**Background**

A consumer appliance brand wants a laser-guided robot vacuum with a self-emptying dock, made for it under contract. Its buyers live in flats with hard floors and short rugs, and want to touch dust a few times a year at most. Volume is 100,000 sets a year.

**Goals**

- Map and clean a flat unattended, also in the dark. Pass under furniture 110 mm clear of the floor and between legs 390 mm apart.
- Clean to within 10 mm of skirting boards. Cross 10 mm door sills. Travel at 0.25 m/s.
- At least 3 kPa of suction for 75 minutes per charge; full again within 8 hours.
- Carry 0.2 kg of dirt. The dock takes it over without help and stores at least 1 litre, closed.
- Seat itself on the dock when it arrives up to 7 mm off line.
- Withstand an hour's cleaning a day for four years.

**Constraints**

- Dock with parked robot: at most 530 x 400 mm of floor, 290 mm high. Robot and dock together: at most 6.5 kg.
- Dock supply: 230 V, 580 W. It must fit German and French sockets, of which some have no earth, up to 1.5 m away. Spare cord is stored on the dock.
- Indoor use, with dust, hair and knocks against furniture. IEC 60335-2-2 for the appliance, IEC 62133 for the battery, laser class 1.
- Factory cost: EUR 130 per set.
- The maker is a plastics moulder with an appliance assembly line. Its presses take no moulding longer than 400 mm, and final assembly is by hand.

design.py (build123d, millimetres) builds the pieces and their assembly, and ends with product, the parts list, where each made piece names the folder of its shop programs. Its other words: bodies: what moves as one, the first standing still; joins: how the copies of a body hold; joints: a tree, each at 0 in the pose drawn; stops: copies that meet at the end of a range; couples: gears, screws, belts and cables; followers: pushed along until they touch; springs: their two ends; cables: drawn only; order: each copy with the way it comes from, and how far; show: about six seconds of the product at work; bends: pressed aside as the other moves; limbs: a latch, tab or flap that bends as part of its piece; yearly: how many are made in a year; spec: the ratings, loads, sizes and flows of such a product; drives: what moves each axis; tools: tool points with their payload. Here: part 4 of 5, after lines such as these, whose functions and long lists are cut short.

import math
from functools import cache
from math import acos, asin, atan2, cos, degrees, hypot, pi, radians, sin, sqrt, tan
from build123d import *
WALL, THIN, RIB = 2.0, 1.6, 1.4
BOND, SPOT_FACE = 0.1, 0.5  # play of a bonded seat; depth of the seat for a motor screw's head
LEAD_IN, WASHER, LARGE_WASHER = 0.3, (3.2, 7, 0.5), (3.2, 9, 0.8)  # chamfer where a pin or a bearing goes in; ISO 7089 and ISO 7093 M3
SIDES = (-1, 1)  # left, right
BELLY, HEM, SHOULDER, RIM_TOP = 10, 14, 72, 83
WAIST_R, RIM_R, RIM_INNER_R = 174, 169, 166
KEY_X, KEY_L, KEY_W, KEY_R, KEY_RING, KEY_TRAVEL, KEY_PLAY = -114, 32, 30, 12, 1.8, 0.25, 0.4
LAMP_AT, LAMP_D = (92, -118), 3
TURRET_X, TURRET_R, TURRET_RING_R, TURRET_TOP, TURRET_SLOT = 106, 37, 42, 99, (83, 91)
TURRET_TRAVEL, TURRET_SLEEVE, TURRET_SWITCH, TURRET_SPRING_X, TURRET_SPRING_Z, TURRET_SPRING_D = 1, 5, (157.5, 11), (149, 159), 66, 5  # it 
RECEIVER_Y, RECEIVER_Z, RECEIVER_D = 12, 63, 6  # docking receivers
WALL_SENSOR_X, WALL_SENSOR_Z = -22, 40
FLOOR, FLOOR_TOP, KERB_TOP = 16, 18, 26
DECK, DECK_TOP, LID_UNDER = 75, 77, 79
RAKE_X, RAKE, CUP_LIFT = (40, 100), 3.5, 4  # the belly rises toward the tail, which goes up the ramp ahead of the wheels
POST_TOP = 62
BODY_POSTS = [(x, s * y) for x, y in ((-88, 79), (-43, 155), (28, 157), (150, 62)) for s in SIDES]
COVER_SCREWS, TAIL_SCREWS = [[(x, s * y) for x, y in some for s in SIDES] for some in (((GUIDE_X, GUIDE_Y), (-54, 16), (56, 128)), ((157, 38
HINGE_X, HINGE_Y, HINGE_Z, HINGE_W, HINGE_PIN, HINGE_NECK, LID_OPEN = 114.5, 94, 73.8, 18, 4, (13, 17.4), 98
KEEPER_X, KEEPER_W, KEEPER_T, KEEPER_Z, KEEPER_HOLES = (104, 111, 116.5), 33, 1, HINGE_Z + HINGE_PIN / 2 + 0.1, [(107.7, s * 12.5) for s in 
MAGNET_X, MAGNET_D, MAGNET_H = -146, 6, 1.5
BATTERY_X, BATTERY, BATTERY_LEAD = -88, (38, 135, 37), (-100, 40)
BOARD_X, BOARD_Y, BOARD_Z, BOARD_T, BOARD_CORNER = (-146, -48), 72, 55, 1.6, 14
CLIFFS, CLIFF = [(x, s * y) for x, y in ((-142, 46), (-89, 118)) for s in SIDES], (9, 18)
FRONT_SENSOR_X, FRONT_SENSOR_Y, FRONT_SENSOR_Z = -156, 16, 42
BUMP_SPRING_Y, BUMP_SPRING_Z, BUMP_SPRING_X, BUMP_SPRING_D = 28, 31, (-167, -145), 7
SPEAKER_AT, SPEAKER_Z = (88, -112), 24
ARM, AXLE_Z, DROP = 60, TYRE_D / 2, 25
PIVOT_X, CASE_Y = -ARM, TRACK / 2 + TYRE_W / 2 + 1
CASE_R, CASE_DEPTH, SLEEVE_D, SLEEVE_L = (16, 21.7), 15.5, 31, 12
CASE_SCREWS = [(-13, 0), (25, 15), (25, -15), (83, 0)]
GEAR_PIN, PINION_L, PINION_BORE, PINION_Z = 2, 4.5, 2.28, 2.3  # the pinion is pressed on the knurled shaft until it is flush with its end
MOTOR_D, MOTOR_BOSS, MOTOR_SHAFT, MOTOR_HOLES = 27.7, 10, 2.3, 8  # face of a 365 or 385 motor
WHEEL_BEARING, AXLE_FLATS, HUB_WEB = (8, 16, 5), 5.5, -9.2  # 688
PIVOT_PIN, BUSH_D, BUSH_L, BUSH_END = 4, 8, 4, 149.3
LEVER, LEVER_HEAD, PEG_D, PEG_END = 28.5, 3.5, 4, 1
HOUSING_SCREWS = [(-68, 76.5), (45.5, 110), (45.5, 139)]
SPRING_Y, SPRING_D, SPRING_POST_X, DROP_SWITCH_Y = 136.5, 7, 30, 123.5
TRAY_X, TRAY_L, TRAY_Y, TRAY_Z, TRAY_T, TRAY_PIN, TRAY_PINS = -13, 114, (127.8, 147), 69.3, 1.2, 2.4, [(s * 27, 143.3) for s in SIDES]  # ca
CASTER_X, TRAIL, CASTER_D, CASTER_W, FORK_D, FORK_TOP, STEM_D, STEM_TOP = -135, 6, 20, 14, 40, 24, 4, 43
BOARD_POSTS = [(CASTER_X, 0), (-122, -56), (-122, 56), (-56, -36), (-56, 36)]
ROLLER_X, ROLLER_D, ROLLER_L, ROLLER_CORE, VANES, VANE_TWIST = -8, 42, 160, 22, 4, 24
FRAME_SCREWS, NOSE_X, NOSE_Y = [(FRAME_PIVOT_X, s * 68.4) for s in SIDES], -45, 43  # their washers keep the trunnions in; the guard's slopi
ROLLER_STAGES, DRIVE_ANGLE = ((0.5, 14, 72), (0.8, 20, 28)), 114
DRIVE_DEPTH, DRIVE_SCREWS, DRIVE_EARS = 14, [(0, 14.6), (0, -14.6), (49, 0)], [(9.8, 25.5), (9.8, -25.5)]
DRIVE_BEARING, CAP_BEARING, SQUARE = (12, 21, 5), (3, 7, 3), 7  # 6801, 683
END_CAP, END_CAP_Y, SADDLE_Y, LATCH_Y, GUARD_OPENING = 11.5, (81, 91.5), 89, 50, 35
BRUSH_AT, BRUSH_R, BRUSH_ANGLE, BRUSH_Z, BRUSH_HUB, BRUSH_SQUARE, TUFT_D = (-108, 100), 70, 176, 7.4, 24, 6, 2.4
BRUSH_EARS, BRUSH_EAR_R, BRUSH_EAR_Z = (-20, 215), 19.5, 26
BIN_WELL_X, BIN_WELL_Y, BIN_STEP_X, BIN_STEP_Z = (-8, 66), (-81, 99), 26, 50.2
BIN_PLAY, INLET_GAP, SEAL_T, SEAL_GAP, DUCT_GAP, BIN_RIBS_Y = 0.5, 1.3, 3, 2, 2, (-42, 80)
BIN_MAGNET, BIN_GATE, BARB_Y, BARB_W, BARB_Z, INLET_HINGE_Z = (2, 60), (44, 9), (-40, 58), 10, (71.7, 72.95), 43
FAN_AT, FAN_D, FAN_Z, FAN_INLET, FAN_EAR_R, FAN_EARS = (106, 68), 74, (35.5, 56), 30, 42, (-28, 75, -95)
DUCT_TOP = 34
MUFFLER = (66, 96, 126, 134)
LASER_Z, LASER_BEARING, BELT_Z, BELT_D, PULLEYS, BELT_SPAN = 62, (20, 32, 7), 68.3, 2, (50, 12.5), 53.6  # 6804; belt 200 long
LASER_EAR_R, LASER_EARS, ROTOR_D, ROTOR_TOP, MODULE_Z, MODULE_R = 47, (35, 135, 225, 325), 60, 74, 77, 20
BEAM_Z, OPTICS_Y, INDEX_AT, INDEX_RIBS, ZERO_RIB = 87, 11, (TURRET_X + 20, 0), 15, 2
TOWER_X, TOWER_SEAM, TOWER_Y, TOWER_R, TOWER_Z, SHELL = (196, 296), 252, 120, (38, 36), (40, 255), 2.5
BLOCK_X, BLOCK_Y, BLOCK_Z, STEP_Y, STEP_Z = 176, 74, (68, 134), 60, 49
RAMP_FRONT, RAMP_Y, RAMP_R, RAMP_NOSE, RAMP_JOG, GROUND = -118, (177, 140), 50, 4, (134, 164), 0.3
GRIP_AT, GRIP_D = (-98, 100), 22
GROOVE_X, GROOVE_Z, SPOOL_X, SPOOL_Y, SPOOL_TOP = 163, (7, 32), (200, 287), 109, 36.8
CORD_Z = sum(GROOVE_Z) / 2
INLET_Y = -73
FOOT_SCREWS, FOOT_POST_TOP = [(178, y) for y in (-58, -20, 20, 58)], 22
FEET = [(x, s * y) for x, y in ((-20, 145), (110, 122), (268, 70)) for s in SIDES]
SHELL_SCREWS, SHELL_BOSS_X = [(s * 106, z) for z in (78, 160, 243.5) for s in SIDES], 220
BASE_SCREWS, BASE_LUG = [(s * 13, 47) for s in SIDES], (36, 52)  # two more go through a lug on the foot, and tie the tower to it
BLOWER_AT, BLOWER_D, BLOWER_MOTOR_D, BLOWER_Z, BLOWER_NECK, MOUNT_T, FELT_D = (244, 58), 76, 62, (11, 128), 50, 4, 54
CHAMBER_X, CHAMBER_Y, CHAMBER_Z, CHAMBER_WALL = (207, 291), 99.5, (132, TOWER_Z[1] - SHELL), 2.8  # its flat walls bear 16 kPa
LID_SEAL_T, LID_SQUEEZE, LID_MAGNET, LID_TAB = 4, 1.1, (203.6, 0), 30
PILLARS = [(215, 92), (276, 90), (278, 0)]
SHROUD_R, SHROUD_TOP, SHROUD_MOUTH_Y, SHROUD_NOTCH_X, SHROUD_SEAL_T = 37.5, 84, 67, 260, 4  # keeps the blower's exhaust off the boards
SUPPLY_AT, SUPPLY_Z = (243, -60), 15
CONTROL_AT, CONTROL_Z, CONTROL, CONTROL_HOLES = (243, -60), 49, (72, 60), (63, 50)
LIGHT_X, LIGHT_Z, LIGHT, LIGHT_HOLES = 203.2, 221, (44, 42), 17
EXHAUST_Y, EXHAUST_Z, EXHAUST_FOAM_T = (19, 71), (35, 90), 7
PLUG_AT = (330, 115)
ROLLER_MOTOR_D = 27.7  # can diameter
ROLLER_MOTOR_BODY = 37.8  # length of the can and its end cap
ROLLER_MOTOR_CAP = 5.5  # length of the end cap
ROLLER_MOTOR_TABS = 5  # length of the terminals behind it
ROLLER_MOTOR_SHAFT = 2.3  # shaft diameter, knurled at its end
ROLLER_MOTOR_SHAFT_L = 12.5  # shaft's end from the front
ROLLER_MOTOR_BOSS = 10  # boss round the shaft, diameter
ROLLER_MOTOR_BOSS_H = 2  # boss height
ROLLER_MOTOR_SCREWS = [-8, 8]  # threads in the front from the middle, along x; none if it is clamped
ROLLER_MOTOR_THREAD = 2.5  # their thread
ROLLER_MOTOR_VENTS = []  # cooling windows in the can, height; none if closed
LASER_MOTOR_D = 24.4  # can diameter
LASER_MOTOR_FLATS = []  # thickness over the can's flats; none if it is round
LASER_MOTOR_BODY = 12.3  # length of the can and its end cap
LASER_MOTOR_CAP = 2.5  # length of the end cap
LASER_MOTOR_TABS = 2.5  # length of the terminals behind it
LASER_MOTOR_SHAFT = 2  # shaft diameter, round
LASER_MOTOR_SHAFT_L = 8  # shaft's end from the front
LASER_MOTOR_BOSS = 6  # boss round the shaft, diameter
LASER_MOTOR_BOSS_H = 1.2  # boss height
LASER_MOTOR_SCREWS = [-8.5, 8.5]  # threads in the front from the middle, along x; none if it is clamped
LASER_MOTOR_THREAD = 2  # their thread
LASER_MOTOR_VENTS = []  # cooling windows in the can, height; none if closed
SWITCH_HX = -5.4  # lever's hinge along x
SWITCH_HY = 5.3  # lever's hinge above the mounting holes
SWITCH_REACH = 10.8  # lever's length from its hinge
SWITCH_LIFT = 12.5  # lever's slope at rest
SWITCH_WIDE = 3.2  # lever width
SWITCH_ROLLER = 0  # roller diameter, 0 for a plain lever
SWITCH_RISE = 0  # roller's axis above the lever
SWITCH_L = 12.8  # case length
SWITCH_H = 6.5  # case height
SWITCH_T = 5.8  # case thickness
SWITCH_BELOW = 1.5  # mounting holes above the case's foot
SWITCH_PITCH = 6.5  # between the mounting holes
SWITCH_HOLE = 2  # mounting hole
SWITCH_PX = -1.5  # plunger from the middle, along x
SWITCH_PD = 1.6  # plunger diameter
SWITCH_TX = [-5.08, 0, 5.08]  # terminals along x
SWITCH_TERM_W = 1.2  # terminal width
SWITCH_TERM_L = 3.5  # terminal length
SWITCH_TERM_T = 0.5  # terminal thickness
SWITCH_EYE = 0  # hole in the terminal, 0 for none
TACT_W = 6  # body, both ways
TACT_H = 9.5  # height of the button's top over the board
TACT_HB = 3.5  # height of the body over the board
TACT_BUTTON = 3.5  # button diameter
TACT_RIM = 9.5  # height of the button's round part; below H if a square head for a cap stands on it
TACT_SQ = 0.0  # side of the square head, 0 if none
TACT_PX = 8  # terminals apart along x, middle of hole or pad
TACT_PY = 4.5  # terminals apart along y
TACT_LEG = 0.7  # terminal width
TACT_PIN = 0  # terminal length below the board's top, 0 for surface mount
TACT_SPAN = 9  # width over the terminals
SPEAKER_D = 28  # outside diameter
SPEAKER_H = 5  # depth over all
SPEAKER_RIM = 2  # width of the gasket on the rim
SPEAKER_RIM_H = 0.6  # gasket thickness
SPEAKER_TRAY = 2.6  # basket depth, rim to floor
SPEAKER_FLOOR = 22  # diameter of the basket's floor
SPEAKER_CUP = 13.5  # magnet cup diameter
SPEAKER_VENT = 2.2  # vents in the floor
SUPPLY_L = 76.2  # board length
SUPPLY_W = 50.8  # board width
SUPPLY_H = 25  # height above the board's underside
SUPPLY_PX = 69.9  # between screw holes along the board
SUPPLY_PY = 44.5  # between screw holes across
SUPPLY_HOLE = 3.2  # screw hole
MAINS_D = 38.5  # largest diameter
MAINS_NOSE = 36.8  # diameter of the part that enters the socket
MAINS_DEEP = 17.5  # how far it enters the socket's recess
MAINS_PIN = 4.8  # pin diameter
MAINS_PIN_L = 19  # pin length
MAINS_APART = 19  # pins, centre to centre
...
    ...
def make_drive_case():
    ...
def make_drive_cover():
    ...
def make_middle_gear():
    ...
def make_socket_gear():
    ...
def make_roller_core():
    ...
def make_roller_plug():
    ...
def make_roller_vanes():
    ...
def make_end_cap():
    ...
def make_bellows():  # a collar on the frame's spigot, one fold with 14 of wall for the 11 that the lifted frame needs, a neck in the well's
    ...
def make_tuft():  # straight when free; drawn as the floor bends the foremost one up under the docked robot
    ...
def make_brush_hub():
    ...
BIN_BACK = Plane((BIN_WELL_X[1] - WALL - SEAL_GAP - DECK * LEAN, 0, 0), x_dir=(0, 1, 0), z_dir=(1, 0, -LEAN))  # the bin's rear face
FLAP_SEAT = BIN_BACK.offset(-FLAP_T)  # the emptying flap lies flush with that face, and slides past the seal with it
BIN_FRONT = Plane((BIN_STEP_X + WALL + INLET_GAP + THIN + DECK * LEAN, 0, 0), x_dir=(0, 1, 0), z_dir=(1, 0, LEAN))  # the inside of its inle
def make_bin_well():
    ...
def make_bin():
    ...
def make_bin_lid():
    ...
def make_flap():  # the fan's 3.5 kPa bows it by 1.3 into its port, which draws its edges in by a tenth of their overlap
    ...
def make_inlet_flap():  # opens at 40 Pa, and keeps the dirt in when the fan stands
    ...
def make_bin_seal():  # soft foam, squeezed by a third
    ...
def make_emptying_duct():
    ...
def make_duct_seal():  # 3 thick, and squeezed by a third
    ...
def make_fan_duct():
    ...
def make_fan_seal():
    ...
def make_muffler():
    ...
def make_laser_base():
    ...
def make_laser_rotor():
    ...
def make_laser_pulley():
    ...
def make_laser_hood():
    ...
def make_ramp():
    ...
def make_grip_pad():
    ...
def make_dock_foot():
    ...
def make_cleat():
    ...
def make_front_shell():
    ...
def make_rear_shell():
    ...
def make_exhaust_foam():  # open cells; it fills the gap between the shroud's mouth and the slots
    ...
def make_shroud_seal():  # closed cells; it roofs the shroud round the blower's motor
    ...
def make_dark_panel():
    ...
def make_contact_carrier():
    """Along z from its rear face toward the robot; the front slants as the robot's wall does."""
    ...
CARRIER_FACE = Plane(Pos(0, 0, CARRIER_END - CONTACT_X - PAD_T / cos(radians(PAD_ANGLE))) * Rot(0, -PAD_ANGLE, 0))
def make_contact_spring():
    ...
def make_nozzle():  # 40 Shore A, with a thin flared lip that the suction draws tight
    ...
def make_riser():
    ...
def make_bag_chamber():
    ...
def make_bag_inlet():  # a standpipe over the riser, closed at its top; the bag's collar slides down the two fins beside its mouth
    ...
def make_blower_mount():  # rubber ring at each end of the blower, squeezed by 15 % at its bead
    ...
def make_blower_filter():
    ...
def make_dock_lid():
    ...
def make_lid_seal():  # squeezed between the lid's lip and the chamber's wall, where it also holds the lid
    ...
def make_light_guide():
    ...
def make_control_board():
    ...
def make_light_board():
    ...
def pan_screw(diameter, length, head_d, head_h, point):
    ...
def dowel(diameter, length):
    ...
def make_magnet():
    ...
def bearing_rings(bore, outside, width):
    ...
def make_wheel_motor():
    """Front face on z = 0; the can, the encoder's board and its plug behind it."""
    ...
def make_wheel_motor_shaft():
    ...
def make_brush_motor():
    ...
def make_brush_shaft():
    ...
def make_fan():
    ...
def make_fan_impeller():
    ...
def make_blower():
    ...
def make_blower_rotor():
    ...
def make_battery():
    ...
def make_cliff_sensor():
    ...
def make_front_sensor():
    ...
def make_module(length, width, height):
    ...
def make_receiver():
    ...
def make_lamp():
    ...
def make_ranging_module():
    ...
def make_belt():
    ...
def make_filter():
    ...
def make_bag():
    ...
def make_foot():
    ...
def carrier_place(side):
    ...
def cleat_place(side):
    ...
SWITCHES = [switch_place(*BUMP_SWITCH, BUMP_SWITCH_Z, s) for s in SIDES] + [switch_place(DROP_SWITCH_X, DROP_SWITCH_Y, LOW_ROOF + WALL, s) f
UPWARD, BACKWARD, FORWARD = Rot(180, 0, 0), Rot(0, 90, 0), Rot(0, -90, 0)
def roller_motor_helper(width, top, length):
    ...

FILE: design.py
def make_roller_motor_motor():
    top = Align.CENTER, Align.CENTER, Align.MAX
    with BuildPart() as motor:
        add(roller_motor_helper(ROLLER_MOTOR_D, 0, ROLLER_MOTOR_BODY - ROLLER_MOTOR_CAP))
        fillet(motor.faces().sort_by(Axis.Z)[-1].edges(), 0.9)  # the can is drawn from sheet
        add(roller_motor_helper(ROLLER_MOTOR_D - 1, ROLLER_MOTOR_CAP - ROLLER_MOTOR_BODY, ROLLER_MOTOR_CAP))  # plastic end cap
        Cylinder(ROLLER_MOTOR_BOSS / 2, ROLLER_MOTOR_BOSS_H, align=(Align.CENTER, Align.CENTER, Align.MIN))
        Cylinder(ROLLER_MOTOR_SHAFT / 2 + 0.02, 2 * ROLLER_MOTOR_BOSS_H + 2, mode=Mode.SUBTRACT)
        with Locations((0, 0, -ROLLER_MOTOR_BODY)):
            Cylinder(ROLLER_MOTOR_BOSS / 2, ROLLER_MOTOR_TABS / 2, align=top)  # rear bearing
        with Locations((-ROLLER_MOTOR_D * 0.33, 0, -ROLLER_MOTOR_BODY), (ROLLER_MOTOR_D * 0.33, 0, -ROLLER_MOTOR_BODY)):
            Box(0.4, ROLLER_MOTOR_D * 0.1, ROLLER_MOTOR_TABS, align=top)  # terminals
        for x in ROLLER_MOTOR_SCREWS:
            with Locations((x, 0, 0)):
                Cylinder(ROLLER_MOTOR_THREAD / 2, 6, mode=Mode.SUBTRACT)
        for high in ROLLER_MOTOR_VENTS:
            with Locations((0, ROLLER_MOTOR_D / 2, -high), (0, -ROLLER_MOTOR_D / 2, -high)):
                Box(ROLLER_MOTOR_D * 0.35, 4, high, mode=Mode.SUBTRACT)
    return motor.part


def make_roller_motor_shaft():
    with BuildPart() as shaft:
        with Locations((0, 0, -ROLLER_MOTOR_BOSS_H - 0.9)):
            Cylinder(ROLLER_MOTOR_SHAFT / 2, ROLLER_MOTOR_SHAFT_L + ROLLER_MOTOR_BOSS_H + 0.9, align=(Align.CENTER, Align.CENTER, Align.MIN))
        chamfer(shaft.edges().group_by(Axis.Z)[-1], 0.2)
    return shaft.part


def laser_motor_helper(width, top, length):
    with BuildSketch(Plane.XY.offset(top)) as outline:
        Circle(width / 2)
        for flats in LASER_MOTOR_FLATS:
            Rectangle(width + 1, flats + width - LASER_MOTOR_D, mode=Mode.INTERSECT)
    return extrude(outline.sketch, -length)


def make_laser_motor_motor():
    top = Align.CENTER, Align.CENTER, Align.MAX
    with BuildPart() as motor:
        add(laser_motor_helper(LASER_MOTOR_D, 0, LASER_MOTOR_BODY - LASER_MOTOR_CAP))
        fillet(motor.faces().sort_by(Axis.Z)[-1].edges(), 0.9)  # the can is drawn from sheet
        add(laser_motor_helper(LASER_MOTOR_D - 1, LASER_MOTOR_CAP - LASER_MOTOR_BODY, LASER_MOTOR_CAP))  # plastic end cap
        Cylinder(LASER_MOTOR_BOSS / 2, LASER_MOTOR_BOSS_H, align=(Align.CENTER, Align.CENTER, Align.MIN))
        Cylinder(LASER_MOTOR_SHAFT / 2 + 0.02, 2 * LASER_MOTOR_BOSS_H + 2, mode=Mode.SUBTRACT)
        with Locations((0, 0, -LASER_MOTOR_BODY)):
            Cylinder(LASER_MOTOR_BOSS / 2, LASER_MOTOR_TABS / 2, align=top)  # rear bearing
        with Locations((-LASER_MOTOR_D * 0.33, 0, -LASER_MOTOR_BODY), (LASER_MOTOR_D * 0.33, 0, -LASER_MOTOR_BODY)):
            Box(0.4, LASER_MOTOR_D * 0.1, LASER_MOTOR_TABS, align=top)  # terminals
        for x in LASER_MOTOR_SCREWS:
            with Locations((x, 0, 0)):
                Cylinder(LASER_MOTOR_THREAD / 2, 6, mode=Mode.SUBTRACT)
        for high in LASER_MOTOR_VENTS:
            with Locations((0, LASER_MOTOR_D / 2, -high), (0, -LASER_MOTOR_D / 2, -high)):
                Box(LASER_MOTOR_D * 0.35, 4, high, mode=Mode.SUBTRACT)
    return motor.part


def make_laser_motor_shaft():
    with BuildPart() as shaft:
        with Locations((0, 0, -LASER_MOTOR_BOSS_H - 0.9)):
            Cylinder(LASER_MOTOR_SHAFT / 2, LASER_MOTOR_SHAFT_L + LASER_MOTOR_BOSS_H + 0.9, align=(Align.CENTER, Align.CENTER, Align.MIN))
        chamfer(shaft.edges().group_by(Axis.Z)[-1], 0.2)
    return shaft.part


def make_switch_case():
    top = SWITCH_H - SWITCH_BELOW
    with BuildPart() as case:
        with Locations((0, top - SWITCH_H / 2, SWITCH_T / 2)):
            Box(SWITCH_L, SWITCH_H, SWITCH_T)
        chamfer(case.edges().filter_by(Axis.Z), 0.4)
        with Locations((-SWITCH_PITCH / 2, 0, SWITCH_T / 2), (SWITCH_PITCH / 2, 0, SWITCH_T / 2)):
            Cylinder(SWITCH_HOLE / 2, SWITCH_T, mode=Mode.SUBTRACT)
        with Locations((SWITCH_PX, top - 1.4, SWITCH_T / 2)):
            Box(SWITCH_PD + 0.9, 2.8, SWITCH_PD + 0.1, mode=Mode.SUBTRACT)  # the plunger's guide
        with Locations((SWITCH_HX, SWITCH_HY, SWITCH_T / 2)):
            Cylinder(0.65, SWITCH_WIDE + 0.2, mode=Mode.SUBTRACT)  # groove for the lever's hinge
        with BuildSketch(Plane.XY.offset(SWITCH_T - 1.2)):
            with Locations((0, top - SWITCH_H / 2)):
                Rectangle(SWITCH_L, SWITCH_H)
                Rectangle(SWITCH_L - 0.4, SWITCH_H - 0.4, mode=Mode.SUBTRACT)
        extrude(amount=0.15, mode=Mode.SUBTRACT)  # joint of case and cover
    return case.part


def make_switch_lever():
    under = (SWITCH_PX - SWITCH_HX) * math.tan(math.radians(SWITCH_LIFT)) + SWITCH_HY  # the lever's height over the plunger
    foot = SWITCH_H - SWITCH_BELOW - 1
    with BuildPart() as lever:
        with Locations(Location((SWITCH_HX, SWITCH_HY, SWITCH_T / 2), (0, 0, SWITCH_LIFT))):
            Cylinder(0.6, SWITCH_WIDE)  # rolled end, the hinge
            with Locations((SWITCH_REACH / 2, 0, 0)):
                Box(SWITCH_REACH, 0.3, SWITCH_WIDE)
            if SWITCH_ROLLER:
                with Locations((SWITCH_REACH, SWITCH_RISE / 2 + 0.3, SWITCH_WIDE / 2 - 0.15), (SWITCH_REACH, SWITCH_RISE / 2 + 0.3, 0.15 - SWITCH_WIDE / 2)):
                    Box(2, SWITCH_RISE + 0.9, 0.3)  # ears
                with Locations((SWITCH_REACH, SWITCH_RISE, 0)):
                    Cylinder(SWITCH_ROLLER / 2, SWITCH_WIDE - 0.6)
                    Cylinder(0.6, SWITCH_WIDE + 0.4)
        with Locations(Location((SWITCH_PX, (under - 0.1 + foot) / 2, SWITCH_T / 2), (90, 0, 0))):
            Cylinder(SWITCH_PD / 2, under - 0.1 - foot)  # the plunger, which follows the lever
    return lever.part


def make_switch_terminals():
    with BuildPart() as tabs:
        with Locations(*[(x, -SWITCH_BELOW - SWITCH_TERM_L / 2, SWITCH_T / 2) for x in SWITCH_TX]):
            Box(SWITCH_TERM_T, SWITCH_TERM_L, SWITCH_TERM_W)
        if SWITCH_EYE:
            with Locations(*[Location((x, -SWITCH_BELOW - SWITCH_TERM_L + 2.2, SWITCH_T / 2), (0, 90, 0)) for x in SWITCH_TX]):
                Cylinder(SWITCH_EYE / 2, 2, mode=Mode.SUBTRACT)
    return tabs.part


def make_tact_body():
    side, pin = TACT_W / 2, TACT_PX / 2
    leg = [(side - 0.3, 1), (side - 0.3, 1.3), (side + 0.7, 1.3), (side + 0.7, 0.3), (TACT_SPAN / 2, 0.3), (TACT_SPAN / 2, 0), (side + 0.4, 0), (side + 0.4, 1)]
    if TACT_PIN:  # kinked, so that it holds in the board until it is soldered
        leg = [(side - 0.3, 1), (side - 0.3, 1.3), (pin + 0.15, 1.3), (pin + 0.15, 0), (TACT_SPAN / 2, -1), (pin + 0.15, -2), (pin + 0.1, -TACT_PIN),
               (pin - 0.1, -TACT_PIN), (pin - 0.15, -2), (TACT_SPAN / 2 - 0.3, -1), (pin - 0.15, 0), (pin - 0.15, 1)]
    with BuildPart() as body:
        with Locations((0, 0, (TACT_HB - 0.4) / 2)):
            Box(TACT_W, TACT_W, TACT_HB - 0.4)
        with Locations((0, 0, TACT_HB - 0.2)):
            Box(TACT_W - 0.3, TACT_W - 0.3, 0.4)  # the steel cover
        with Locations(*[(s * 0.38 * TACT_W, t * 0.38 * TACT_W, TACT_HB + 0.1) for s in (-1, 1) for t in (-1, 1)]):
            Cylinder(0.07 * TACT_W, 0.2)  # the pegs that rivet it on
        with Locations((0, 0, TACT_HB)):
            Cylinder(TACT_BUTTON / 2 + 0.1, 2.6, mode=Mode.SUBTRACT)
        for y in (-TACT_PY / 2, TACT_PY / 2):
            with BuildSketch(Plane.XZ.offset(y)):
                with BuildLine():
                    Polyline(*leg, close=True)
                make_face()
                mirror(about=Plane.YZ)
            extrude(amount=TACT_LEG / 2, both=True)
    return body.part


def make_tact_button():
    with BuildPart() as button:
        with Locations((0, 0, TACT_HB - 0.8)):
            Cylinder(TACT_BUTTON / 2, TACT_RIM - TACT_HB + 0.8, align=(Align.CENTER, Align.CENTER, Align.MIN))
        chamfer(button.faces().sort_by(Axis.Z)[-1].edges(), 0.15)
        if TACT_SQ:
            with Locations((0, 0, (TACT_RIM + TACT_H) / 2)):
                Box(TACT_SQ, TACT_SQ, TACT_H - TACT_RIM)  # a cap presses onto it
    return button.part


def make_speaker_basket():
    a, b, g = SPEAKER_D / 2 - SPEAKER_RIM - 0.8, SPEAKER_FLOOR / 2, -SPEAKER_RIM_H
    with BuildPart() as basket:
        with BuildSketch(Plane.XZ):  # 0.5 mm sheet, pressed to a tray with a flat rim
            with BuildLine():
                Polyline((0, -SPEAKER_TRAY), (b, -SPEAKER_TRAY), (a, g), (SPEAKER_D / 2, g), (SPEAKER_D / 2, g - 0.5), (a + 0.5, g - 0.5), (b + 0.4, -SPEAKER_TRAY - 0.5), (0, -SPEAKER_TRAY - 0.5), close=True)
            make_face()
        revolve(axis=Axis.Z)
        with PolarLocations((SPEAKER_CUP + SPEAKER_FLOOR) / 4, 6):
            Cylinder(SPEAKER_VENT / 2, 100, mode=Mode.SUBTRACT)
        with Locations((0, 0, -SPEAKER_H)):
            Cylinder(SPEAKER_CUP / 2, SPEAKER_H - SPEAKER_TRAY, align=(Align.CENTER, Align.CENTER, Align.MIN))  # the magnet in its cup
        fillet(basket.edges().group_by(Axis.Z)[0], 0.5)
    return basket.part


def make_speaker_cone():
    a, g, c = SPEAKER_D / 2 - SPEAKER_RIM, -SPEAKER_RIM_H, SPEAKER_CUP * 0.36
    roll, low = 0.07 * SPEAKER_D, -SPEAKER_TRAY + 0.6
    with BuildPart() as cone:
        with BuildSketch(Plane.XZ):  # rim, roll, cone and dome: one curve drawn twice, 0.25 mm apart
            with BuildLine():
                for up in (0, 0.25):
                    Line((a - 0.02, g + up), (a - 0.8, g + up))
                    ThreePointArc((a - 0.8, g + up), (a - 0.8 - roll / 2, g + up + 0.1 * roll), (a - 0.8 - roll, g + up))
                    Line((a - 0.8 - roll, g + up), (c, low + up))
                    ThreePointArc((c, low + up), (c / 2, low + up + 0.19 * c), (0, low + up + 0.25 * c))
                Line((a - 0.02, g), (a - 0.02, g + 0.25))
                Line((0, low + 0.25 * c), (0, low + 0.25 * c + 0.25))
            make_face()
        revolve(axis=Axis.Z)
    return cone.part


def make_speaker_gasket():
    with BuildPart() as gasket:
        Cylinder(SPEAKER_D / 2, SPEAKER_RIM_H, align=(Align.CENTER, Align.CENTER, Align.MAX))
        Cylinder(SPEAKER_D / 2 - SPEAKER_RIM, SPEAKER_RIM_H, align=(Align.CENTER, Align.CENTER, Align.MAX), mode=Mode.SUBTRACT)
    return gasket.part


def make_speaker_terminals():
    wide = (SPEAKER_FLOOR - SPEAKER_CUP) / 2 - 0.6
    with BuildPart() as terminals:
        with Locations((0, -(SPEAKER_FLOOR + SPEAKER_CUP) / 4, -SPEAKER_TRAY - 0.5)):
            Box(SPEAKER_CUP * 0.38, wide, 0.6, align=(Align.CENTER, Align.CENTER, Align.MAX))
        with Locations((-SPEAKER_CUP * 0.1, -(SPEAKER_FLOOR + SPEAKER_CUP) / 4, -SPEAKER_TRAY - 1.1), (SPEAKER_CUP * 0.1, -(SPEAKER_FLOOR + SPEAKER_CUP) / 4, -SPEAKER_TRAY - 1.1)):
            Cylinder(min(wide, SPEAKER_CUP * 0.2) * 0.4, 0.2, align=(Align.CENTER, Align.CENTER, Align.MAX))  # solder
    return terminals.part


def make_supply_board():
    with BuildPart() as board:
        with Locations((0, 0, 0.8)):
            Box(SUPPLY_L, SUPPLY_W, 1.6)
        with GridLocations(SUPPLY_PX, SUPPLY_PY, 2, 2):
            with Locations((0, 0, 1.6)):
                Hole(SUPPLY_HOLE / 2)
        with Locations((0.1 * SUPPLY_L, 0, 0.8)):
            Box(1.5, 0.7 * SUPPLY_W, 1.6, mode=Mode.SUBTRACT)  # slot under the transformer, between mains and output
    return board.part


def make_supply_wound_parts():
    tall = SUPPLY_H - 1.6
    with BuildPart() as wound:
        with Locations((0.1 * SUPPLY_L, 0.04 * SUPPLY_W, 1.6 + tall / 2)):  # the transformer: winding, then core
            Box(0.2 * SUPPLY_L, 0.56 * SUPPLY_W, 0.8 * tall)
            Box(0.28 * SUPPLY_L, 0.3 * SUPPLY_W, tall)
        with Locations((-0.27 * SUPPLY_L, -0.2 * SUPPLY_W, 1.6 + 0.35 * tall)):  # the mains filter's choke
            Box(0.13 * SUPPLY_L, 0.24 * SUPPLY_W, 0.7 * tall)
    return wound.part


def make_supply_capacitors():
    tall = SUPPLY_H - 1.6
    with BuildPart() as cans:
        with Locations((-0.16 * SUPPLY_L, 0.2 * SUPPLY_W, 1.6 + 0.47 * tall)):
            Cylinder(0.085 * SUPPLY_L, 0.94 * tall)  # mains side
        with Locations((0.31 * SUPPLY_L, 0.17 * SUPPLY_W, 1.6 + 0.37 * tall), (0.31 * SUPPLY_L, -0.17 * SUPPLY_W, 1.6 + 0.37 * tall)):
            Cylinder(0.055 * SUPPLY_L, 0.74 * tall)  # output side
        fillet(cans.faces().filter_by(Axis.Z).edges(), 0.6)
    return cans.part


def make_supply_connectors():
    with BuildPart() as plugs:
        for end in (-1, 1):
            with Locations((end * (SUPPLY_L / 2 - 3.5), 0, 3.1)):
                Box(6, 12, 3)
            with Locations((end * (SUPPLY_L / 2 - 6), 0, 7)):
                Box(1, 12, 6)  # the latch wall
            with Locations((end * (SUPPLY_L / 2 - 3), -3.96, 7.5), (end * (SUPPLY_L / 2 - 3), 3.96, 7.5)):
                Box(1.1, 1.1, 7)  # pins
    return plugs.part


def make_mains_plug():
    top = MAINS_BODY + MAINS_SLEEVE
    with BuildPart() as plug:
        with BuildSketch():
            Circle(MAINS_NOSE / 2)
            with Locations((-MAINS_NOSE / 2, 0), (MAINS_NOSE / 2, 0)):
                Rectangle(5, 5.4, mode=Mode.SUBTRACT)  # grooves for the socket's guide ribs
            with Locations((0, MAINS_FLOOR + 10), (0, -MAINS_FLOOR - 10)):
                Rectangle(MAINS_SLOT, 20, mode=Mode.SUBTRACT)  # channels for its earth clips
        extrude(amount=MAINS_DEEP)
        with Locations((0, MAINS_EARTH_Y, 8)):
            Cylinder(2.6, 16, mode=Mode.SUBTRACT)  # takes a French socket's earth pin
        with Locations((0, 0, MAINS_DEEP + 2)):
            Cylinder(MAINS_D / 2, 4)
        with BuildSketch(Plane.XY.offset(MAINS_DEEP + 4)):
            Circle(MAINS_D / 2)
        with BuildSketch(Plane.XY.offset(MAINS_BODY)):
            RectangleRounded(*MAINS_GRIP, 6)
        loft()
        with Locations((0, 0, MAINS_BODY + MAINS_SLEEVE / 2)):
            Cylinder(MAINS_CORD / 2 + 1, MAINS_SLEEVE)
        for k in range(MAINS_RINGS):
            with Locations((0, 0, MAINS_BODY + (k + 0.5) * MAINS_SLEEVE / MAINS_RINGS)):
                Cylinder(MAINS_CORD / 2 + 3 - 0.3 * k, 0.6 * MAINS_SLEEVE / MAINS_RINGS)
        with Locations((0, 0, top - 6)):
            Cylinder(MAINS_CORD / 2, 12, mode=Mode.SUBTRACT)
        if MAINS_SHOWN:
            with Locations((0, 0, top - 12)):
                Cylinder(MAINS_CORD / 2, MAINS_SHOWN + 12, align=(Align.CENTER, Align.CENTER, Align.MIN))
        if MAINS_SCREW:
            with Locations((0, 0, 1.5)):
                Cylinder(MAINS_SCREW / 2, 3, mode=Mode.SUBTRACT)
            with Locations((0, 0, 2.2)):
                Cylinder(MAINS_SCREW / 2 - 0.5, 2)
            with Locations((0, 0, 1.5)):
                Box(MAINS_SCREW - 1, 1, 0.8, mode=Mode.SUBTRACT)
    return plug.part


def make_mains_contacts():
    with BuildPart() as contacts:
        with Locations((-MAINS_APART / 2, 0, -MAINS_PIN_L / 2), (MAINS_APART / 2, 0, -MAINS_PIN_L / 2)):
            Cylinder(MAINS_PIN / 2, MAINS_PIN_L)
        fillet(contacts.edges().group_by(Axis.Z)[0], MAINS_PIN * 0.35)
        for side in (-1, 1)[:MAINS_STRIPS]:  # earth strips, in the channels
            with Locations((0, side * (MAINS_FLOOR + 0.4), MAINS_DEEP / 2 + 0.5)):
                Box(5, 0.8, MAINS_DEEP - 1)
    return contacts.part


def make_relief_bushing():
    tail, corner = RELIEF_LENGTH - RELIEF_HEAD_T, min(RELIEF_CORD_W, RELIEF_CORD_H) / 2 - 0.01
    with BuildPart() as bushing:
        Cylinder(RELIEF_HOLE / 2 - 0.1, RELIEF_PANEL + 0.1, align=(Align.CENTER, Align.CENTER, Align.MAX))
        with Locations((0, 0, -tail)):
            Cone(RELIEF_HOLE / 2 - 0.9, RELIEF_HOLE / 2 + 0.5, tail - RELIEF_PANEL - 0.1, align=(Align.CENTER, Align.CENTER, Align.MIN))  # snaps behind the panel
        Box(2 * RELIEF_HOLE, RELIEF_FLATS - 0.2, 2 * RELIEF_LENGTH, mode=Mode.INTERSECT)
        with BuildSketch():
            Circle(RELIEF_HEAD / 2)
            Rectangle(RELIEF_HEAD, RELIEF_FLATS + 2.4, mode=Mode.INTERSECT)
        extrude(amount=RELIEF_HEAD_T)
        fillet(bushing.faces().sort_by(Axis.Z)[-1].edges(), 0.8)
        with BuildSketch(Plane.XY.offset(-tail)):
            RectangleRounded(RELIEF_CORD_W, RELIEF_CORD_H, corner)
        extrude(amount=RELIEF_LENGTH, mode=Mode.SUBTRACT)
        for y, z in ((0.5, -tail), (-0.5, -0.35 * tail), (0.5, 0.4 * RELIEF_HEAD_T)):
            with BuildSketch(Plane.XY.offset(z)):
                with Locations((0, y)):
                    RectangleRounded(RELIEF_CORD_W, RELIEF_CORD_H, corner)
            extrude(amount=0.4 * tail, mode=Mode.SUBTRACT)  # what stays between are the ridges that bend and grip the cord
        with Locations((0, 0, -tail)):
            Box(2 * RELIEF_HOLE, 0.3, tail, align=(Align.CENTER, Align.CENTER, Align.MIN), mode=Mode.SUBTRACT)  # split between the halves
        with Locations((0, 0, 0)):
            Box(RELIEF_HEAD, 0.3, RELIEF_HEAD_T, align=(Align.MAX, Align.CENTER, Align.MIN), mode=Mode.SUBTRACT)  # the other side of the head is the hinge
    return bushing.part


if __name__ == "__main__":
    arms, drive, roller = [DOCKED * wheel_place(s) for s in SIDES], DOCKED * DRIVE_PLACE, DOCKED * ROLLER_PLACE
    turret, brush, caster = DOCKED * Pos(TURRET_X, 0), DOCKED * Pos(*BRUSH_AT) * Rot(0, 0, BRUSH_ANGLE), DOCKED * Pos(CASTER_X, 0)
    laser_motor, roller_motor = DOCKED * Pos(*LASER_MOTOR_AT, LASER_Z), drive * Pos(DRIVE_X[1], 0) * Rot(0, 0, 90)
    speaker, supply = DOCKED * Pos(*SPEAKER_AT, SPEAKER_Z), Pos(*SUPPLY_AT, SUPPLY_Z) * Rot(0, 0, 90)
    screw, long_screw, small_screw = *[pan_screw(2.9, length, 5.5, 2.4, (0.6, 2.3)) for length in (9.5, 13)], pan_screw(2.2, 6.5, 4.2, 1.8, (0.4, 1.8))
    motor_screw, laser_motor_screw = pan_screw(2.5, 4, 5, 2.1, (1.9, 0.3)), pan_screw(2, 4, 4, 1.6, (1.5, 0.25))
    wheel_inner, wheel_outer = bearing_rings(*WHEEL_BEARING)
    drive_inner, drive_outer = bearing_rings(*DRIVE_BEARING)
    cap_inner, cap_outer = bearing_rings(*CAP_BEARING)
    laser_inner, laser_outer = bearing_rings(*LASER_BEARING)
    gear_case, pinion, first_gear, second_gear, axle_gear, tyre = make_gear_case(), make_pinion(), make_first_gear(), make_second_gear(), make_axle_gear(), make_tyre()
    wheel_motor, wheel_shaft = make_wheel_motor(), make_wheel_motor_shaft()
    gear_pin, pivot_pin, bush, wheel_spring, bumper_spring = dowel(GEAR_PIN, 16), dowel(PIVOT_PIN, 12), ring(PIVOT_PIN + 0.04, BUSH_D, 0, BUSH_L), make_wheel_spring(), make_bumper_spring()
    switch, lever, terminals = make_switch_case(), make_switch_lever(), make_switch_terminals()
    cliff, receiver, magnet, hinge, keeper, plate = make_cliff_sensor(), make_receiver(), make_magnet(), make_lid_hinge(), make_hinge_keeper(), make_contact_plate()
    carrier, contact_spring, cleat, grip, foot, mount = make_contact_carrier(), make_contact_spring(), make_cleat(), make_grip_pad(), make_foot(), make_blower_mount()
    washer, large_washer, tray = ring(*WASHER[:2], 0, WASHER[2]), ring(*LARGE_WASHER[:2], 0, LARGE_WASHER[2]), make_harness_tray()
    assembly = Compound(children=[
        Location() * make_dock_foot(),  # Dock foot-1
        Location() * make_ramp(),  # Ramp-1
        Location() * make_front_shell(),  # Front shell-1
        Location() * make_rear_shell(),  # Rear shell-1
        Location() * make_dark_panel(),  # Dark panel-1
        Location() * make_dock_lid(),  # Dock lid-1
        Location() * make_light_guide(),  # Light guide-1
        Location() * make_nozzle(),  # Nozzle-1
        Location() * make_riser(),  # Riser-1
        Location() * make_bag_chamber(),  # Bag chamber-1
        Location() * make_bag_inlet(),  # Bag inlet-1
        Location() * make_bag(),  # Dust bag-1
        Pos(0, 0, TOWER_Z[1] - SHELL - LID_SEAL_T) * make_lid_seal(),  # Lid seal-1
        Pos(*LID_MAGNET, TOWER_Z[1] - SHELL - MAGNET_H) * magnet,  # Magnet-1
        Pos(*BLOWER_AT, CHAMBER_Z[0] + WALL) * make_blower_filter(),  # Blower filter-1
        Pos(*BLOWER_AT) * make_blower(),  # Blower-1
        Pos(*BLOWER_AT) * make_blower_rotor(),  # Blower rotor-1
        *[Pos(*BLOWER_AT, z) * way * mount for z, way in ((GROOVE_Z[0], Location()), (CHAMBER_Z[0], UPWARD))],  # Blower mount
        Pos(0, 0, SHROUD_TOP) * make_shroud_seal(),  # Shroud seal-1
        Pos(TOWER_X[1] - SHELL - EXHAUST_FOAM_T, 0, 0) * FRONT.location * make_exhaust_foam(),  # Exhaust foam-1
        supply * make_supply_board(),  # Power supply board-1
        supply * make_supply_wound_parts(),  # Power supply windings-1
        supply * make_supply_capacitors(),  # Power supply capacitors-1
        supply * make_supply_connectors(),  # Power supply connectors-1
        Pos(*CONTROL_AT, CONTROL_Z) * make_control_board(),  # Control board-1
        LIGHT_PLACE * make_light_board(),  # Light board-1
        Pos(BACKING_X, 0, BLOCK_Z[1] - 18) * FORWARD * make_module(12, 24, 10),  # Beacon-1
        *[carrier_place(s) * carrier for s in SIDES],  # Contact carrier
        *[carrier_place(s) * CARRIER_FACE.location * plate for s in SIDES],  # Contact plate
        *[Pos(BACKING_X, s * CONTACT_Y, CONTACT_Z) * FORWARD * contact_spring for s in SIDES],  # Contact spring
        *[cleat_place(s) * cleat for s in SIDES],  # Cord cleat
        *[Pos(GRIP_AT[0], s * GRIP_AT[1], RAMP_NOSE - 0.2) * grip for s in SIDES],  # Grip pad
        *[Pos(*at, 3) * foot for at in FEET],  # Rubber foot
        Plane((SPOOL_X[0] - 0.25, INLET_Y, CORD_Z), x_dir=(0, 1, 0), z_dir=(-1, 0, 0)).location * make_relief_bushing(),  # Strain relief-1
        Pos(*PLUG_AT, MAINS_D / 2) * SIDE.location * make_mains_plug(),  # Mains plug-1
        Pos(*PLUG_AT, MAINS_D / 2) * SIDE.location * make_mains_contacts(),  # Mains plug pins-1
        *[cleat_place(s) * Pos(0, 0, -WALL - 0.25) * UPWARD * screw for s in SIDES],  # Cleat screw
        *[Pos(*at, FOOT_POST_TOP - WALL) * UPWARD * screw for at in FOOT_SCREWS],  # Ramp screw
        *[Pos(*at, SUPPLY_Z + BOARD_T) * screw for at in SUPPLY_POSTS],  # Supply screw
        *[Pos(*at, CONTROL_Z + BOARD_T) * screw for at in CONTROL_POSTS],  # Control board screw
        *[Pos(LIGHT_X + BOARD_T, s * LIGHT_HOLES, LIGHT_Z) * BACKWARD * small_screw for s in SIDES],  # Light board screw
        *[Pos(*at, CHAMBER_Z[0] + WALL) * screw for at in PILLARS],  # Chamber screw
        *[Pos(SHELL_BOSS_X + WALL, *at) * BACKWARD * screw for at in SHELL_SCREWS],  # Shell screw
        *[Pos(SHELL_BOSS_X + WALL, *at) * BACKWARD * long_screw for at in BASE_SCREWS],  # Base screw

        DOCKED * make_chassis(),  # Chassis-1
        DOCKED * make_bottom_cover(),  # Bottom cover-1
        DOCKED * make_top_cover(),  # Top cover-1
        DOCKED * make_top_trim(),  # Top trim-1
        DOCKED * make_rear_panel(),  # Rear panel-1
        DOCKED * make_lid(),  # Lid-1
        *[DOCKED * Pos(HINGE_X, s * HINGE_Y, HINGE_Z) * SIDE.location * hinge for s in SIDES],  # Lid hinge
        *[DOCKED * Pos(0, s * HINGE_Y, KEEPER_Z) * keeper for s in SIDES],  # Hinge keeper
        *[DOCKED * Pos(*at, KEEPER_Z + KEEPER_T) * small_screw for at in KEEPER_SCREWS],  # Keeper screw
        *[DOCKED * Pos(*at) * magnet for at in ((MAGNET_X, 0, DECK_TOP - MAGNET_H), (MAGNET_X, 0, LID_UNDER - MAGNET_H), (*BIN_MAGNET, DECK_TOP - MAGNET_H))],  # Magnet
        DOCKED * make_key(),  # Key-1
        DOCKED * make_key_ring(),  # Key ring-1
        DOCKED * Pos(*LAMP_AT, DECK - 1) * make_lamp(),  # Status lamp-1
        turret * make_turret_cap(),  # Turret cap-1
        DOCKED * Pos(TURRET_SPRING_X[0], 0, TURRET_SPRING_Z) * BACKWARD * make_turret_spring(),  # Turret spring-1
        DOCKED * make_bumper(),  # Bumper-1
        DOCKED * make_rub_strip(),  # Rub strip-1
        DOCKED * make_front_window(),  # Front window-1
        *[DOCKED * Pos(BUMP_SPRING_X[0], s * BUMP_SPRING_Y, BUMP_SPRING_Z) * BACKWARD * bumper_spring for s in SIDES],  # Bumper spring
        *[DOCKED * pad_place(s).location * plate for s in SIDES],  # Contact plate
        *[DOCKED * Pos(*at, FLOOR - WALL + lift) * UPWARD * screw for some, lift in ((COVER_SCREWS, 0), (TAIL_SCREWS, CUP_LIFT)) for at in some],  # Cover screw
        *[DOCKED * Pos(*at, POST_TOP - WALL) * UPWARD * screw for at in BODY_POSTS],  # Body screw

        DOCKED * make_left_wheel_housing(),  # Left wheel housing-1
        DOCKED * make_right_wheel_housing(),  # Right wheel housing-1
        *[DOCKED * Pos(x, s * y, AXLE_Z + WALL) * screw for s in SIDES for x, y in HOUSING_SCREWS],  # Housing screw
        *[DOCKED * Pos(TRAY_X, 0) * Rot(0, 0, 90 - 90 * s) * tray for s in SIDES],  # Harness tray
        *[arm * gear_case for arm in arms],  # Gear case
        arms[0] * make_left_gear_cover(),  # Left gear cover-1
        arms[1] * make_right_gear_cover(),  # Right gear cover-1
        *[arm * Pos(*at, CASE_DEPTH + WALL) * small_screw for arm in arms for at in CASE_SCREWS],  # Case screw
        *[arm * wheel_motor for arm in arms],  # Wheel motor
        *[arm * wheel_shaft for arm in arms],  # Wheel motor shaft
        *[place * Pos(0, s * MOTOR_HOLES, WALL - SPOT_FACE) * motor_screw for place in (*arms, drive * Pos(DRIVE_X[1], 0)) for s in SIDES],  # Motor screw
        *[place * pinion for place in (*[arm * Pos(0, 0, PINION_Z) for arm in arms], drive * Pos(DRIVE_X[1], 0, ROLLER_MOTOR_SHAFT_L - PINION_L))],  # Pinion
        *[arm * Pos(x, 0, 0.7) * gear_pin for arm in arms for x in GEAR_X],  # Gear pin
        *[arm * Pos(GEAR_X[0], 0) * first_gear for arm in arms],  # First gear
        *[arm * Pos(GEAR_X[1], 0) * second_gear for arm in arms],  # Second gear
        *[arm * Pos(ARM, 0) * axle_gear for arm in arms],  # Axle gear
        *[arm * Pos(ARM, 0, -1) * wheel_inner for arm in arms],  # Wheel bearing inner ring
        *[arm * Pos(ARM, 0, -1) * wheel_outer for arm in arms],  # Wheel bearing outer ring
        *[arm * Pos(ARM, 0) * make_wheel_hub() for arm in arms],  # Wheel hub
        *[arm * Pos(ARM, 0) * tyre for arm in arms],  # Tyre
        *[arm * Pos(ARM, 0, HUB_WEB - WALL) * UPWARD * screw for arm in arms],  # Wheel screw
        *[arm * Pos(0, 0, 12.2) * pivot_pin for arm in arms],  # Pivot pin
        *[arm * Pos(0, 0, CASE_DEPTH + WALL + 2.7) * bush for arm in arms],  # Pivot bush

        *[DOCKED * Pos(PIVOT_X - PEG_SWING + PEG_D / 2 + 0.1, s * SPRING_Y, AXLE_Z + PEG_RISE) * BACKWARD * wheel_spring for s in SIDES],  # Wheel spring
        *[DOCKED * place * switch for place in SWITCHES],  # Microswitch
        *[DOCKED * place * lever for place in SWITCHES],  # Microswitch lever
        *[DOCKED * place * terminals for place in SWITCHES],  # Microswitch terminals

        caster * make_caster_fork(),  # Caster fork-1
        caster * Pos(0, 0, STEM_TOP - 20) * dowel(STEM_D, 20),  # Caster stem-1
        caster * Pos(TRAIL, 0, CASTER_D / 2) * SIDE.location * make_caster_wheel(),  # Caster wheel-1
        caster * Pos(TRAIL, 10, CASTER_D / 2) * SIDE.location * dowel(GEAR_PIN, 20),  # Caster axle-1

        DOCKED * make_roller_frame(),  # Roller frame-1
        *[DOCKED * Pos(*at, FLOOR) * UPWARD * large_washer for at in FRAME_SCREWS],  # Frame washer
        *[DOCKED * Pos(*at, FLOOR - LARGE_WASHER[2]) * UPWARD * screw for at in FRAME_SCREWS],  # Frame screw
        DOCKED * make_roller_guard(),  # Roller guard-1
        DOCKED * Pos(ROLLER_X + GUARD_OPENING / 2 - 1, 0) * FRONT.location * make_squeegee(),  # Squeegee-1
        DOCKED * make_bellows(),  # Bellows-1
        drive * make_drive_case(),  # Drive case-1
        drive * make_drive_cover(),  # Drive cover-1
        *[drive * Pos(*at, WALL) * screw for at in DRIVE_EARS],  # Drive screw
        *[drive * Pos(*at, DRIVE_DEPTH + WALL) * small_screw for at in DRIVE_SCREWS],  # Drive cover screw
        roller_motor * make_roller_motor_motor(),  # Roller motor-1
        roller_motor * make_roller_motor_shaft(),  # Roller motor shaft-1
        drive * Pos(DRIVE_X[0], 0, 0.7) * dowel(GEAR_PIN, 14),  # Middle gear pin-1
        drive * Pos(DRIVE_X[0], 0) * make_middle_gear(),  # Middle gear-1
        drive * make_socket_gear(),  # Socket gear-1
        drive * Pos(0, 0, -WALL) * drive_inner,  # Drive bearing inner ring-1
        drive * Pos(0, 0, -WALL) * drive_outer,  # Drive bearing outer ring-1
        roller * make_roller_core(),  # Roller core-1
        roller * make_roller_vanes(),  # Roller vanes-1
        roller * make_roller_plug(),  # Roller plug-1
        roller * Pos(0, 0, -END_CAP_Y[0] - CAP_BEARING[2]) * dowel(CAP_BEARING[0], 12),  # Roller pin-1
        roller * Pos(0, 0, -END_CAP_Y[0]) * UPWARD * cap_inner,  # Cap bearing inner ring-1
        roller * Pos(0, 0, -END_CAP_Y[0]) * UPWARD * cap_outer,  # Cap bearing outer ring-1
        roller * Pos(0, 0, -END_CAP_Y[0]) * Rot(0, 0, -DRIVE_ANGLE) * UPWARD * make_end_cap(),  # End cap-1

        DOCKED * Pos(*BRUSH_AT) * make_brush_motor(),  # Brush motor-1
        brush * make_brush_shaft(),  # Brush motor shaft-1
        brush * make_brush_hub(),  # Brush hub-1
        *[brush * Rot(0, 0, angle) * make_tuft() for angle in (0, 120, 240)],  # Tuft
        brush * Pos(0, 0, BRUSH_Z + 1.8 - WALL) * UPWARD * small_screw,  # Brush screw-1
        *[DOCKED * Pos(*at, BRUSH_EAR_Z + WALL) * screw for at in BRUSH_POSTS],  # Brush motor screw

        DOCKED * make_bin_well(),  # Bin well-1
        DOCKED * make_bin(),  # Bin-1
        DOCKED * make_bin_lid(),  # Bin lid-1
        DOCKED * make_filter(),  # Filter-1
        DOCKED * FLAP_SEAT.location * make_flap(),  # Emptying flap-1
        DOCKED * BIN_FRONT.location * make_inlet_flap(),  # Inlet flap-1
        DOCKED * BIN_BACK.location * Pos(0, 0, SEAL_GAP - SEAL_T) * make_bin_seal(),  # Bin seal-1
        DOCKED * make_emptying_duct(),  # Emptying duct-1
        DOCKED * make_duct_seal(),  # Duct seal-1
        DOCKED * make_fan_duct(),  # Fan duct-1
        DOCKED * Pos(*FAN_AT, DUCT_TOP) * make_fan_seal(),  # Fan seal-1
        DOCKED * Pos(*FAN_AT) * make_fan(),  # Fan-1
        DOCKED * Pos(*FAN_AT) * make_fan_impeller(),  # Fan impeller-1
        *[DOCKED * Pos(*at, FAN_Z[0] + 2 * WALL) * screw for at in FAN_POSTS],  # Fan screw
        DOCKED * Pos(0, MUFFLER[3]) * SIDE.location * make_muffler(),  # Muffler-1

        DOCKED * make_laser_base(),  # Laser base-1
        turret * make_laser_rotor(),  # Laser rotor-1
        turret * make_laser_hood(),  # Laser hood-1
        turret * make_ranging_module(),  # Ranging module-1
        *[turret * Pos(*at, MODULE_Z + BOARD_T) * small_screw for at in MODULE_POSTS],  # Module screw
        turret * Pos(0, 0, LASER_Z + WALL + 1) * laser_inner,  # Laser bearing inner ring-1
        turret * Pos(0, 0, LASER_Z + WALL + 1) * laser_outer,  # Laser bearing outer ring-1
        turret * ring(10, 20, ROTOR_TOP - WALL, ROTOR_TOP),  # Fixed coil-1
        turret * ring(10, 20, ROTOR_TOP + 0.6, MODULE_Z),  # Turning coil-1
        DOCKED * Pos(*INDEX_AT, LASER_Z - 1) * make_module(4, 5, 3.2),  # Index sensor-1
        laser_motor * make_laser_motor_motor(),  # Laser motor-1
        laser_motor * make_laser_motor_shaft(),  # Laser motor shaft-1
        *[laser_motor * Pos(x, 0, WALL) * laser_motor_screw for x in LASER_MOTOR_SCREWS],  # Laser motor screw
        DOCKED * Pos(*LASER_MOTOR_AT) * make_laser_pulley(),  # Laser pulley-1
        turret * Pos(0, 0, BELT_Z) * make_belt(),  # Laser belt-1
        *[DOCKED * Pos(*at, LASER_Z + 2 * WALL + 0.3) * washer for at in LASER_POSTS],  # Laser washer
        *[DOCKED * Pos(*at, LASER_Z + 2 * WALL + 0.3 + WASHER[2]) * long_screw for at in LASER_POSTS],  # Laser screw

        DOCKED * Pos(0, 0, BOARD_Z) * make_main_board(),  # Main board-1
        *[DOCKED * Pos(*at, BOARD_Z + BOARD_T) * screw for at in BOARD_POSTS[1:]],  # Board screw
        DOCKED * Pos(*BOARD_POSTS[0], BOARD_Z + BOARD_T) * small_screw,  # Key post screw-1
        DOCKED * Pos(KEY_X, 0, BOARD_Z + BOARD_T) * make_tact_body(),  # Key switch-1
        DOCKED * Pos(KEY_X, 0, BOARD_Z + BOARD_T) * make_tact_button(),  # Key switch button-1
        DOCKED * Pos(BATTERY_X, 0, BELLY + WALL + 0.8) * make_battery(),  # Battery-1
        *[DOCKED * Pos(*at) * cliff for at in CLIFFS],  # Cliff sensor
        DOCKED * Pos(FRONT_SENSOR_X, 0, FRONT_SENSOR_Z) * make_front_sensor(),  # Front sensor-1
        *[DOCKED * Pos(*at, FRONT_SENSOR_Z + THIN) * small_screw for at in SENSOR_POSTS],  # Sensor screw
        DOCKED * Pos(WALL_SENSOR_X, 157, FLOOR_TOP) * make_module(12, 8, 27),  # Wall sensor-1
        *[DOCKED * Pos(WAIST_R, s * RECEIVER_Y, RECEIVER_Z) * BACKWARD * receiver for s in SIDES],  # Docking receiver
        DOCKED * Pos(BIN_WELL_X[0] - 3, BIN_MAGNET[1], DECK - 3.1) * make_module(6, 12, 3),  # Bin sensor-1
        speaker * make_speaker_basket(),  # Speaker-1
        speaker * make_speaker_cone(),  # Speaker cone-1
        speaker * make_speaker_gasket(),  # Speaker gasket-1
        speaker * make_speaker_terminals(),  # Speaker terminals-1
    ])


def made(name, material, finish, **more):
    return {name: {"folder": name.lower().replace(" ", "_"), "material": material, "finish": finish, **more}}


def bought(names, what, finish=None, grams=None, material=None, **more):
    facts = {"bought": what, "finish": finish, "grams": grams, "material": material, **more}
    return {name: {key: value for key, value in facts.items() if value is not None} for name in names.split(", ")}


def face_threads(diameter, pitch, x, y):
    return [{"male": False, "d": diameter, "pitch": pitch, "from": [s * x, s * y, 0], "to": [s * x, s * y, -3]} for s in SIDES]


def copies(name, first, last=None):
    return [f"{name}-{k}" for k in range(first, (last or first) + 1)]


def one(*names):
    return [f"{name}-1" for name in names]


WHITE, GREY, DARK, BLACK = "#f4f4f4 plastic", "#a9a9ab plastic", "#3a3a3c plastic", "#141415 plastic"
PIECES = [
    *[made(name, "ABS", WHITE) for name in ("Top cover", "Bumper", "Lid", "Lid hinge", "Key", "Turret cap", "Bottom cover")],
    made("Rear panel", "ABS", "#ececec plastic"), made("Top trim", "ABS", GREY), made("Key ring", "PC", GREY), made("Rub strip", "TPE", GREY), made("Front window", "PC", "#2a2a2c plastic"),
    *[made(name, "ABS", DARK) for name in ("Chassis", "Left wheel housing", "Right wheel housing", "Bin well", "Emptying duct", "Fan duct", "Laser base", "Harness tray")],
    *[made(name, "ABS", GREY) for name in ("Roller frame", "Roller guard", "Roller core", "Roller plug", "End cap", "Wheel hub")],
    *[made(name, "PA6-GF30", DARK) for name in ("Gear case", "Left gear cover", "Right gear cover", "Drive case", "Drive cover")],
    *[made(name, "acetal (POM)", "#f2efe4 plastic") for name in ("First gear", "Axle gear", "Middle gear")],
    *[made(name, "PA6", "#e8e0c8 plastic") for name in ("Second gear", "Socket gear")],
    made("Pinion", "brass C360", "brass"), made("Tyre", "TPE", "black rubber"), made("Roller vanes", "TPE", "#d8552a plastic"), made("Bellows", "silicone", "black rubber"),
    made("Caster fork", "PA6", WHITE), made("Caster wheel", "acetal (POM)", BLACK), made("Brush hub", "TPU", "#dcdcdc plastic"),
    made("Bin", "PC", "clear"), made("Bin lid", "PC", "clear"), *[made(name, "rubber EPDM", "black rubber") for name in ("Inlet flap", "Emptying flap", "Squeegee")],
    *[made(name, "foam", DARK) for name in ("Bin seal", "Duct seal", "Fan seal", "Muffler", "Lid seal", "Exhaust foam", "Shroud seal")],
    *[made(name, "ABS", BLACK) for name in ("Laser rotor", "Laser hood", "Laser pulley")], made("Contact plate", "brass C260", "nickel"), made("Hinge keeper", "stainless spring steel 301", "stainless steel"),
    *[made(name, "stainless steel 304", "stainless steel") for name in ("Wheel spring", "Bumper spring", "Contact spring", "Turret spring")],
    *[made(name, "FR4", "green circuit board") for name in ("Main board", "Control board", "Light board")],
    *[made(name, "ABS V0", WHITE) for name in ("Dock foot", "Ramp", "Front shell", "Rear shell", "Dock lid")],
    *[made(name, "ABS V0", GREY) for name in ("Bag chamber", "Riser", "Bag inlet")], made("Cord cleat", "ABS", "#dcdcdc plastic"), made("Dark panel", "PC V0", "#1c1c1e plastic"),
    made("Contact carrier", "ABS V0", BLACK), made("Light guide", "PC", "#9fdcff plastic"), made("Nozzle", "TPE", "black rubber"),
    made("Blower mount", "rubber EPDM", "black rubber"), made("Grip pad", "rubber EPDM", "black rubber"), made("Blower filter", "felt", WHITE),

    bought("Cleat screw, Ramp screw, Supply screw, Chamber screw, Shell screw, Cover screw, Body screw, Housing screw, Wheel screw, Drive screw, Brush motor screw, Fan screw, Board screw, Control board screw, Frame screw", "TAPPING 2.9x9.5"),
    bought("Laser screw, Base screw", "TAPPING 2.9x13"), bought("Laser washer", "ISO7089 M3"), bought("Frame washer", "large washer ISO 7093 M3, 3.2 x 9 x 0.8", "zinc steel", 0.35, "mild steel S235"),
    bought("Light board screw, Case screw, Drive cover screw, Brush screw, Module screw, Key post screw, Sensor screw, Keeper screw", "TAPPING 2.2x6.5"),
    bought("Motor screw", "ISO7045 M2.5x4"), bought("Laser motor screw", "ISO7045 M2x4"),  # both with a locking patch
    bought("Magnet", "MAGNET 6x1.5"), bought("Rubber foot", "FOOT 10x3"), bought("Status lamp", "LED 3", "#bfeedd plastic"),
    bought("Gear pin", "ISO2338 2x16"), bought("Middle gear pin", "ISO2338 2x14"), bought("Pivot pin", "ISO2338 4x12"), bought("Caster stem", "ISO2338 4x20"),
    bought("Caster axle", "steel pin 2 x 20, knurled at one end", "steel", 0.5, "steel"), bought("Roller pin", "steel pin 3 x 12, knurled at one end", "steel", 0.7, "steel"),
    *[bought(f"{name} bearing inner ring, {name} bearing outer ring", f"BEARING {size}") for name, size in (("Wheel", 688), ("Drive", 6801), ("Cap", 683), ("Laser", 6804))],
    bought("Pivot bush", "sintered bronze bush 4 x 8 x 4", "bronze", 1, "sintered bronze"),
    bought("Wheel motor", WHEEL_MOTOR := "small brushed DC motor 365 with Hall encoder and knurled shaft, 12 V, 7500 rpm, 0.007 N m, for 1460 h", "zinc steel", 68, "steel", threads=face_threads(2.5, 0.45, 0, MOTOR_HOLES)),
    bought("Wheel motor shaft", WHEEL_MOTOR, "steel", 3, "steel"),
    bought("Roller motor", ROLLER_MOTOR := "small brushed DC motor 385 with knurled shaft, 12 V, 9500 rpm, for 1460 h", "zinc steel", 75.2, "steel", threads=face_threads(2.5, 0.45, MOTOR_HOLES, 0)),
    bought("Roller motor shaft", ROLLER_MOTOR, "steel", 0.48, "steel"),
    bought("Laser motor", LASER_MOTOR := "small brushed DC motor 300, 6 V, 5000 rpm, for 1460 h", "zinc steel", 21.6, "steel", threads=face_threads(2, 0.4, LASER_MOTOR_HOLES, 0)),
    bought("Laser motor shaft", LASER_MOTOR, "steel", 0.24, "steel"),
    bought("Brush motor", BRUSH_MOTOR := "side brush gear motor 12 V 2 W, 40:1, 230 rpm, 0.05 N m, for 1460 h", DARK, 58, "PA6"), bought("Brush motor shaft", BRUSH_MOTOR, WHITE, 1, "acetal (POM)"),
    bought("Fan", FAN := "brushless radial suction fan with motor and driver, 14.4 V 30 W, 18000 rpm, 3500 Pa", WHITE, 125, "PA6-GF30"), bought("Fan impeller", FAN, DARK, 30, "PA6-GF30"),
    bought("Blower", BLOWER := "vacuum blower motor 230 V 550 W, 32000 rpm, 16 kPa, double insulated, with thermal cut-out and thermal fuse", "zinc steel", 620, "steel"), bought("Blower rotor", BLOWER, "steel", 260, "steel"),
    bought("Microswitch", SWITCH := "subminiature microswitch with lever, 13 x 6, 3 A, PCB", "black plastic", 0.45, "pbt"),
    bought("Microswitch lever", SWITCH, "stainless steel", 0.1, "stainless steel 301"), bought("Microswitch terminals", SWITCH, "silver-plated", 0.066, "brass"),
    bought("Key switch", TACT := "tactile switch 6 x 6 x 9.5, surface mount, 1.6 N", "black plastic", 0.25, "pa6"), bought("Key switch button", TACT, "grey plastic", 0.09, "pom"),
    bought("Battery", "lithium-ion battery pack, eight 18650 cells, 14.4 V 5200 mAh, with protection board, thermistor and keyed plug", "#2a7fd4 plastic", 390, "PVC"),
    bought("Cliff sensor", "infrared cliff sensor module 3.3 V, snap-in", BLACK, 3, "PC"), bought("Front sensor", "infrared obstacle sensor module 3.3 V", BLACK, 5, "PC"),
    bought("Wall sensor", "infrared wall sensor module 3.3 V", BLACK, 4, "PC"), bought("Docking receiver", "infrared receiver module 38 kHz 3.3 V", BLACK, 1, "PC"),
    bought("Bin sensor", "magnetic sensor module 3.3 V, switching at 0.7 mT", BLACK, 1, "PC"), bought("Index sensor", "reflective photo sensor 5 V", BLACK, 0.2, "PC"), bought("Beacon", "infrared beacon module 38 kHz 5 V", BLACK, 4, "PC"),
    bought("Ranging module", "laser triangulation ranging module, class 1, 5 V 1 W, with optical data link", BLACK, 28, "PC"),
    bought("Fixed coil", "wireless power transmitter coil 20 mm, 5 V 2 W, with data photodiode", "copper", 3, "copper"), bought("Turning coil", "wireless power receiver coil 20 mm, 2 W", "copper", 3, "copper"),
    bought("Laser belt", "rubber round drive belt 2 mm, endless, 200 long", "black rubber", 0.8, "rubber EPDM", flexible=True),
    bought("Speaker", SPEAKER := "small loudspeaker 28 x 5, 8 ohm, 0.5 W", "zinc steel", 5.2, "zinc steel"), bought("Speaker cone", SPEAKER, "black", 0.16, "paper or polyester film", flexible=True),
    bought("Speaker gasket", SPEAKER, "grey", 0.08, "grey board"), bought("Speaker terminals", SPEAKER, "green", 0.03, "epoxy board with solder pads"),
    bought("Tuft", "tuft of nylon bristles 0.2 x 58", "#cfcfcf plastic", 0.3, "nylon bristle", flexible=True),
    bought("Filter", "pleated H11 filter cassette 58 x 51 x 9, with a foam frame", WHITE, 8, "filter paper"), bought("Dust bag", "nonwoven dust bag 1.2 l with slide-on collar, rubber lip and pull tab", WHITE, 22, "fabric"),
    bought("Power supply board", SUPPLY := "open frame power supply 230 V to 24 V, 1.25 A, 30 W", "green circuit board", 13.5, "circuit board"),
    bought("Power supply windings", SUPPLY, "yellow tape", 37.5, "ferrite and copper wire"), bought("Power supply capacitors", SUPPLY, "black sleeve", 15, "aluminium, sleeved"),
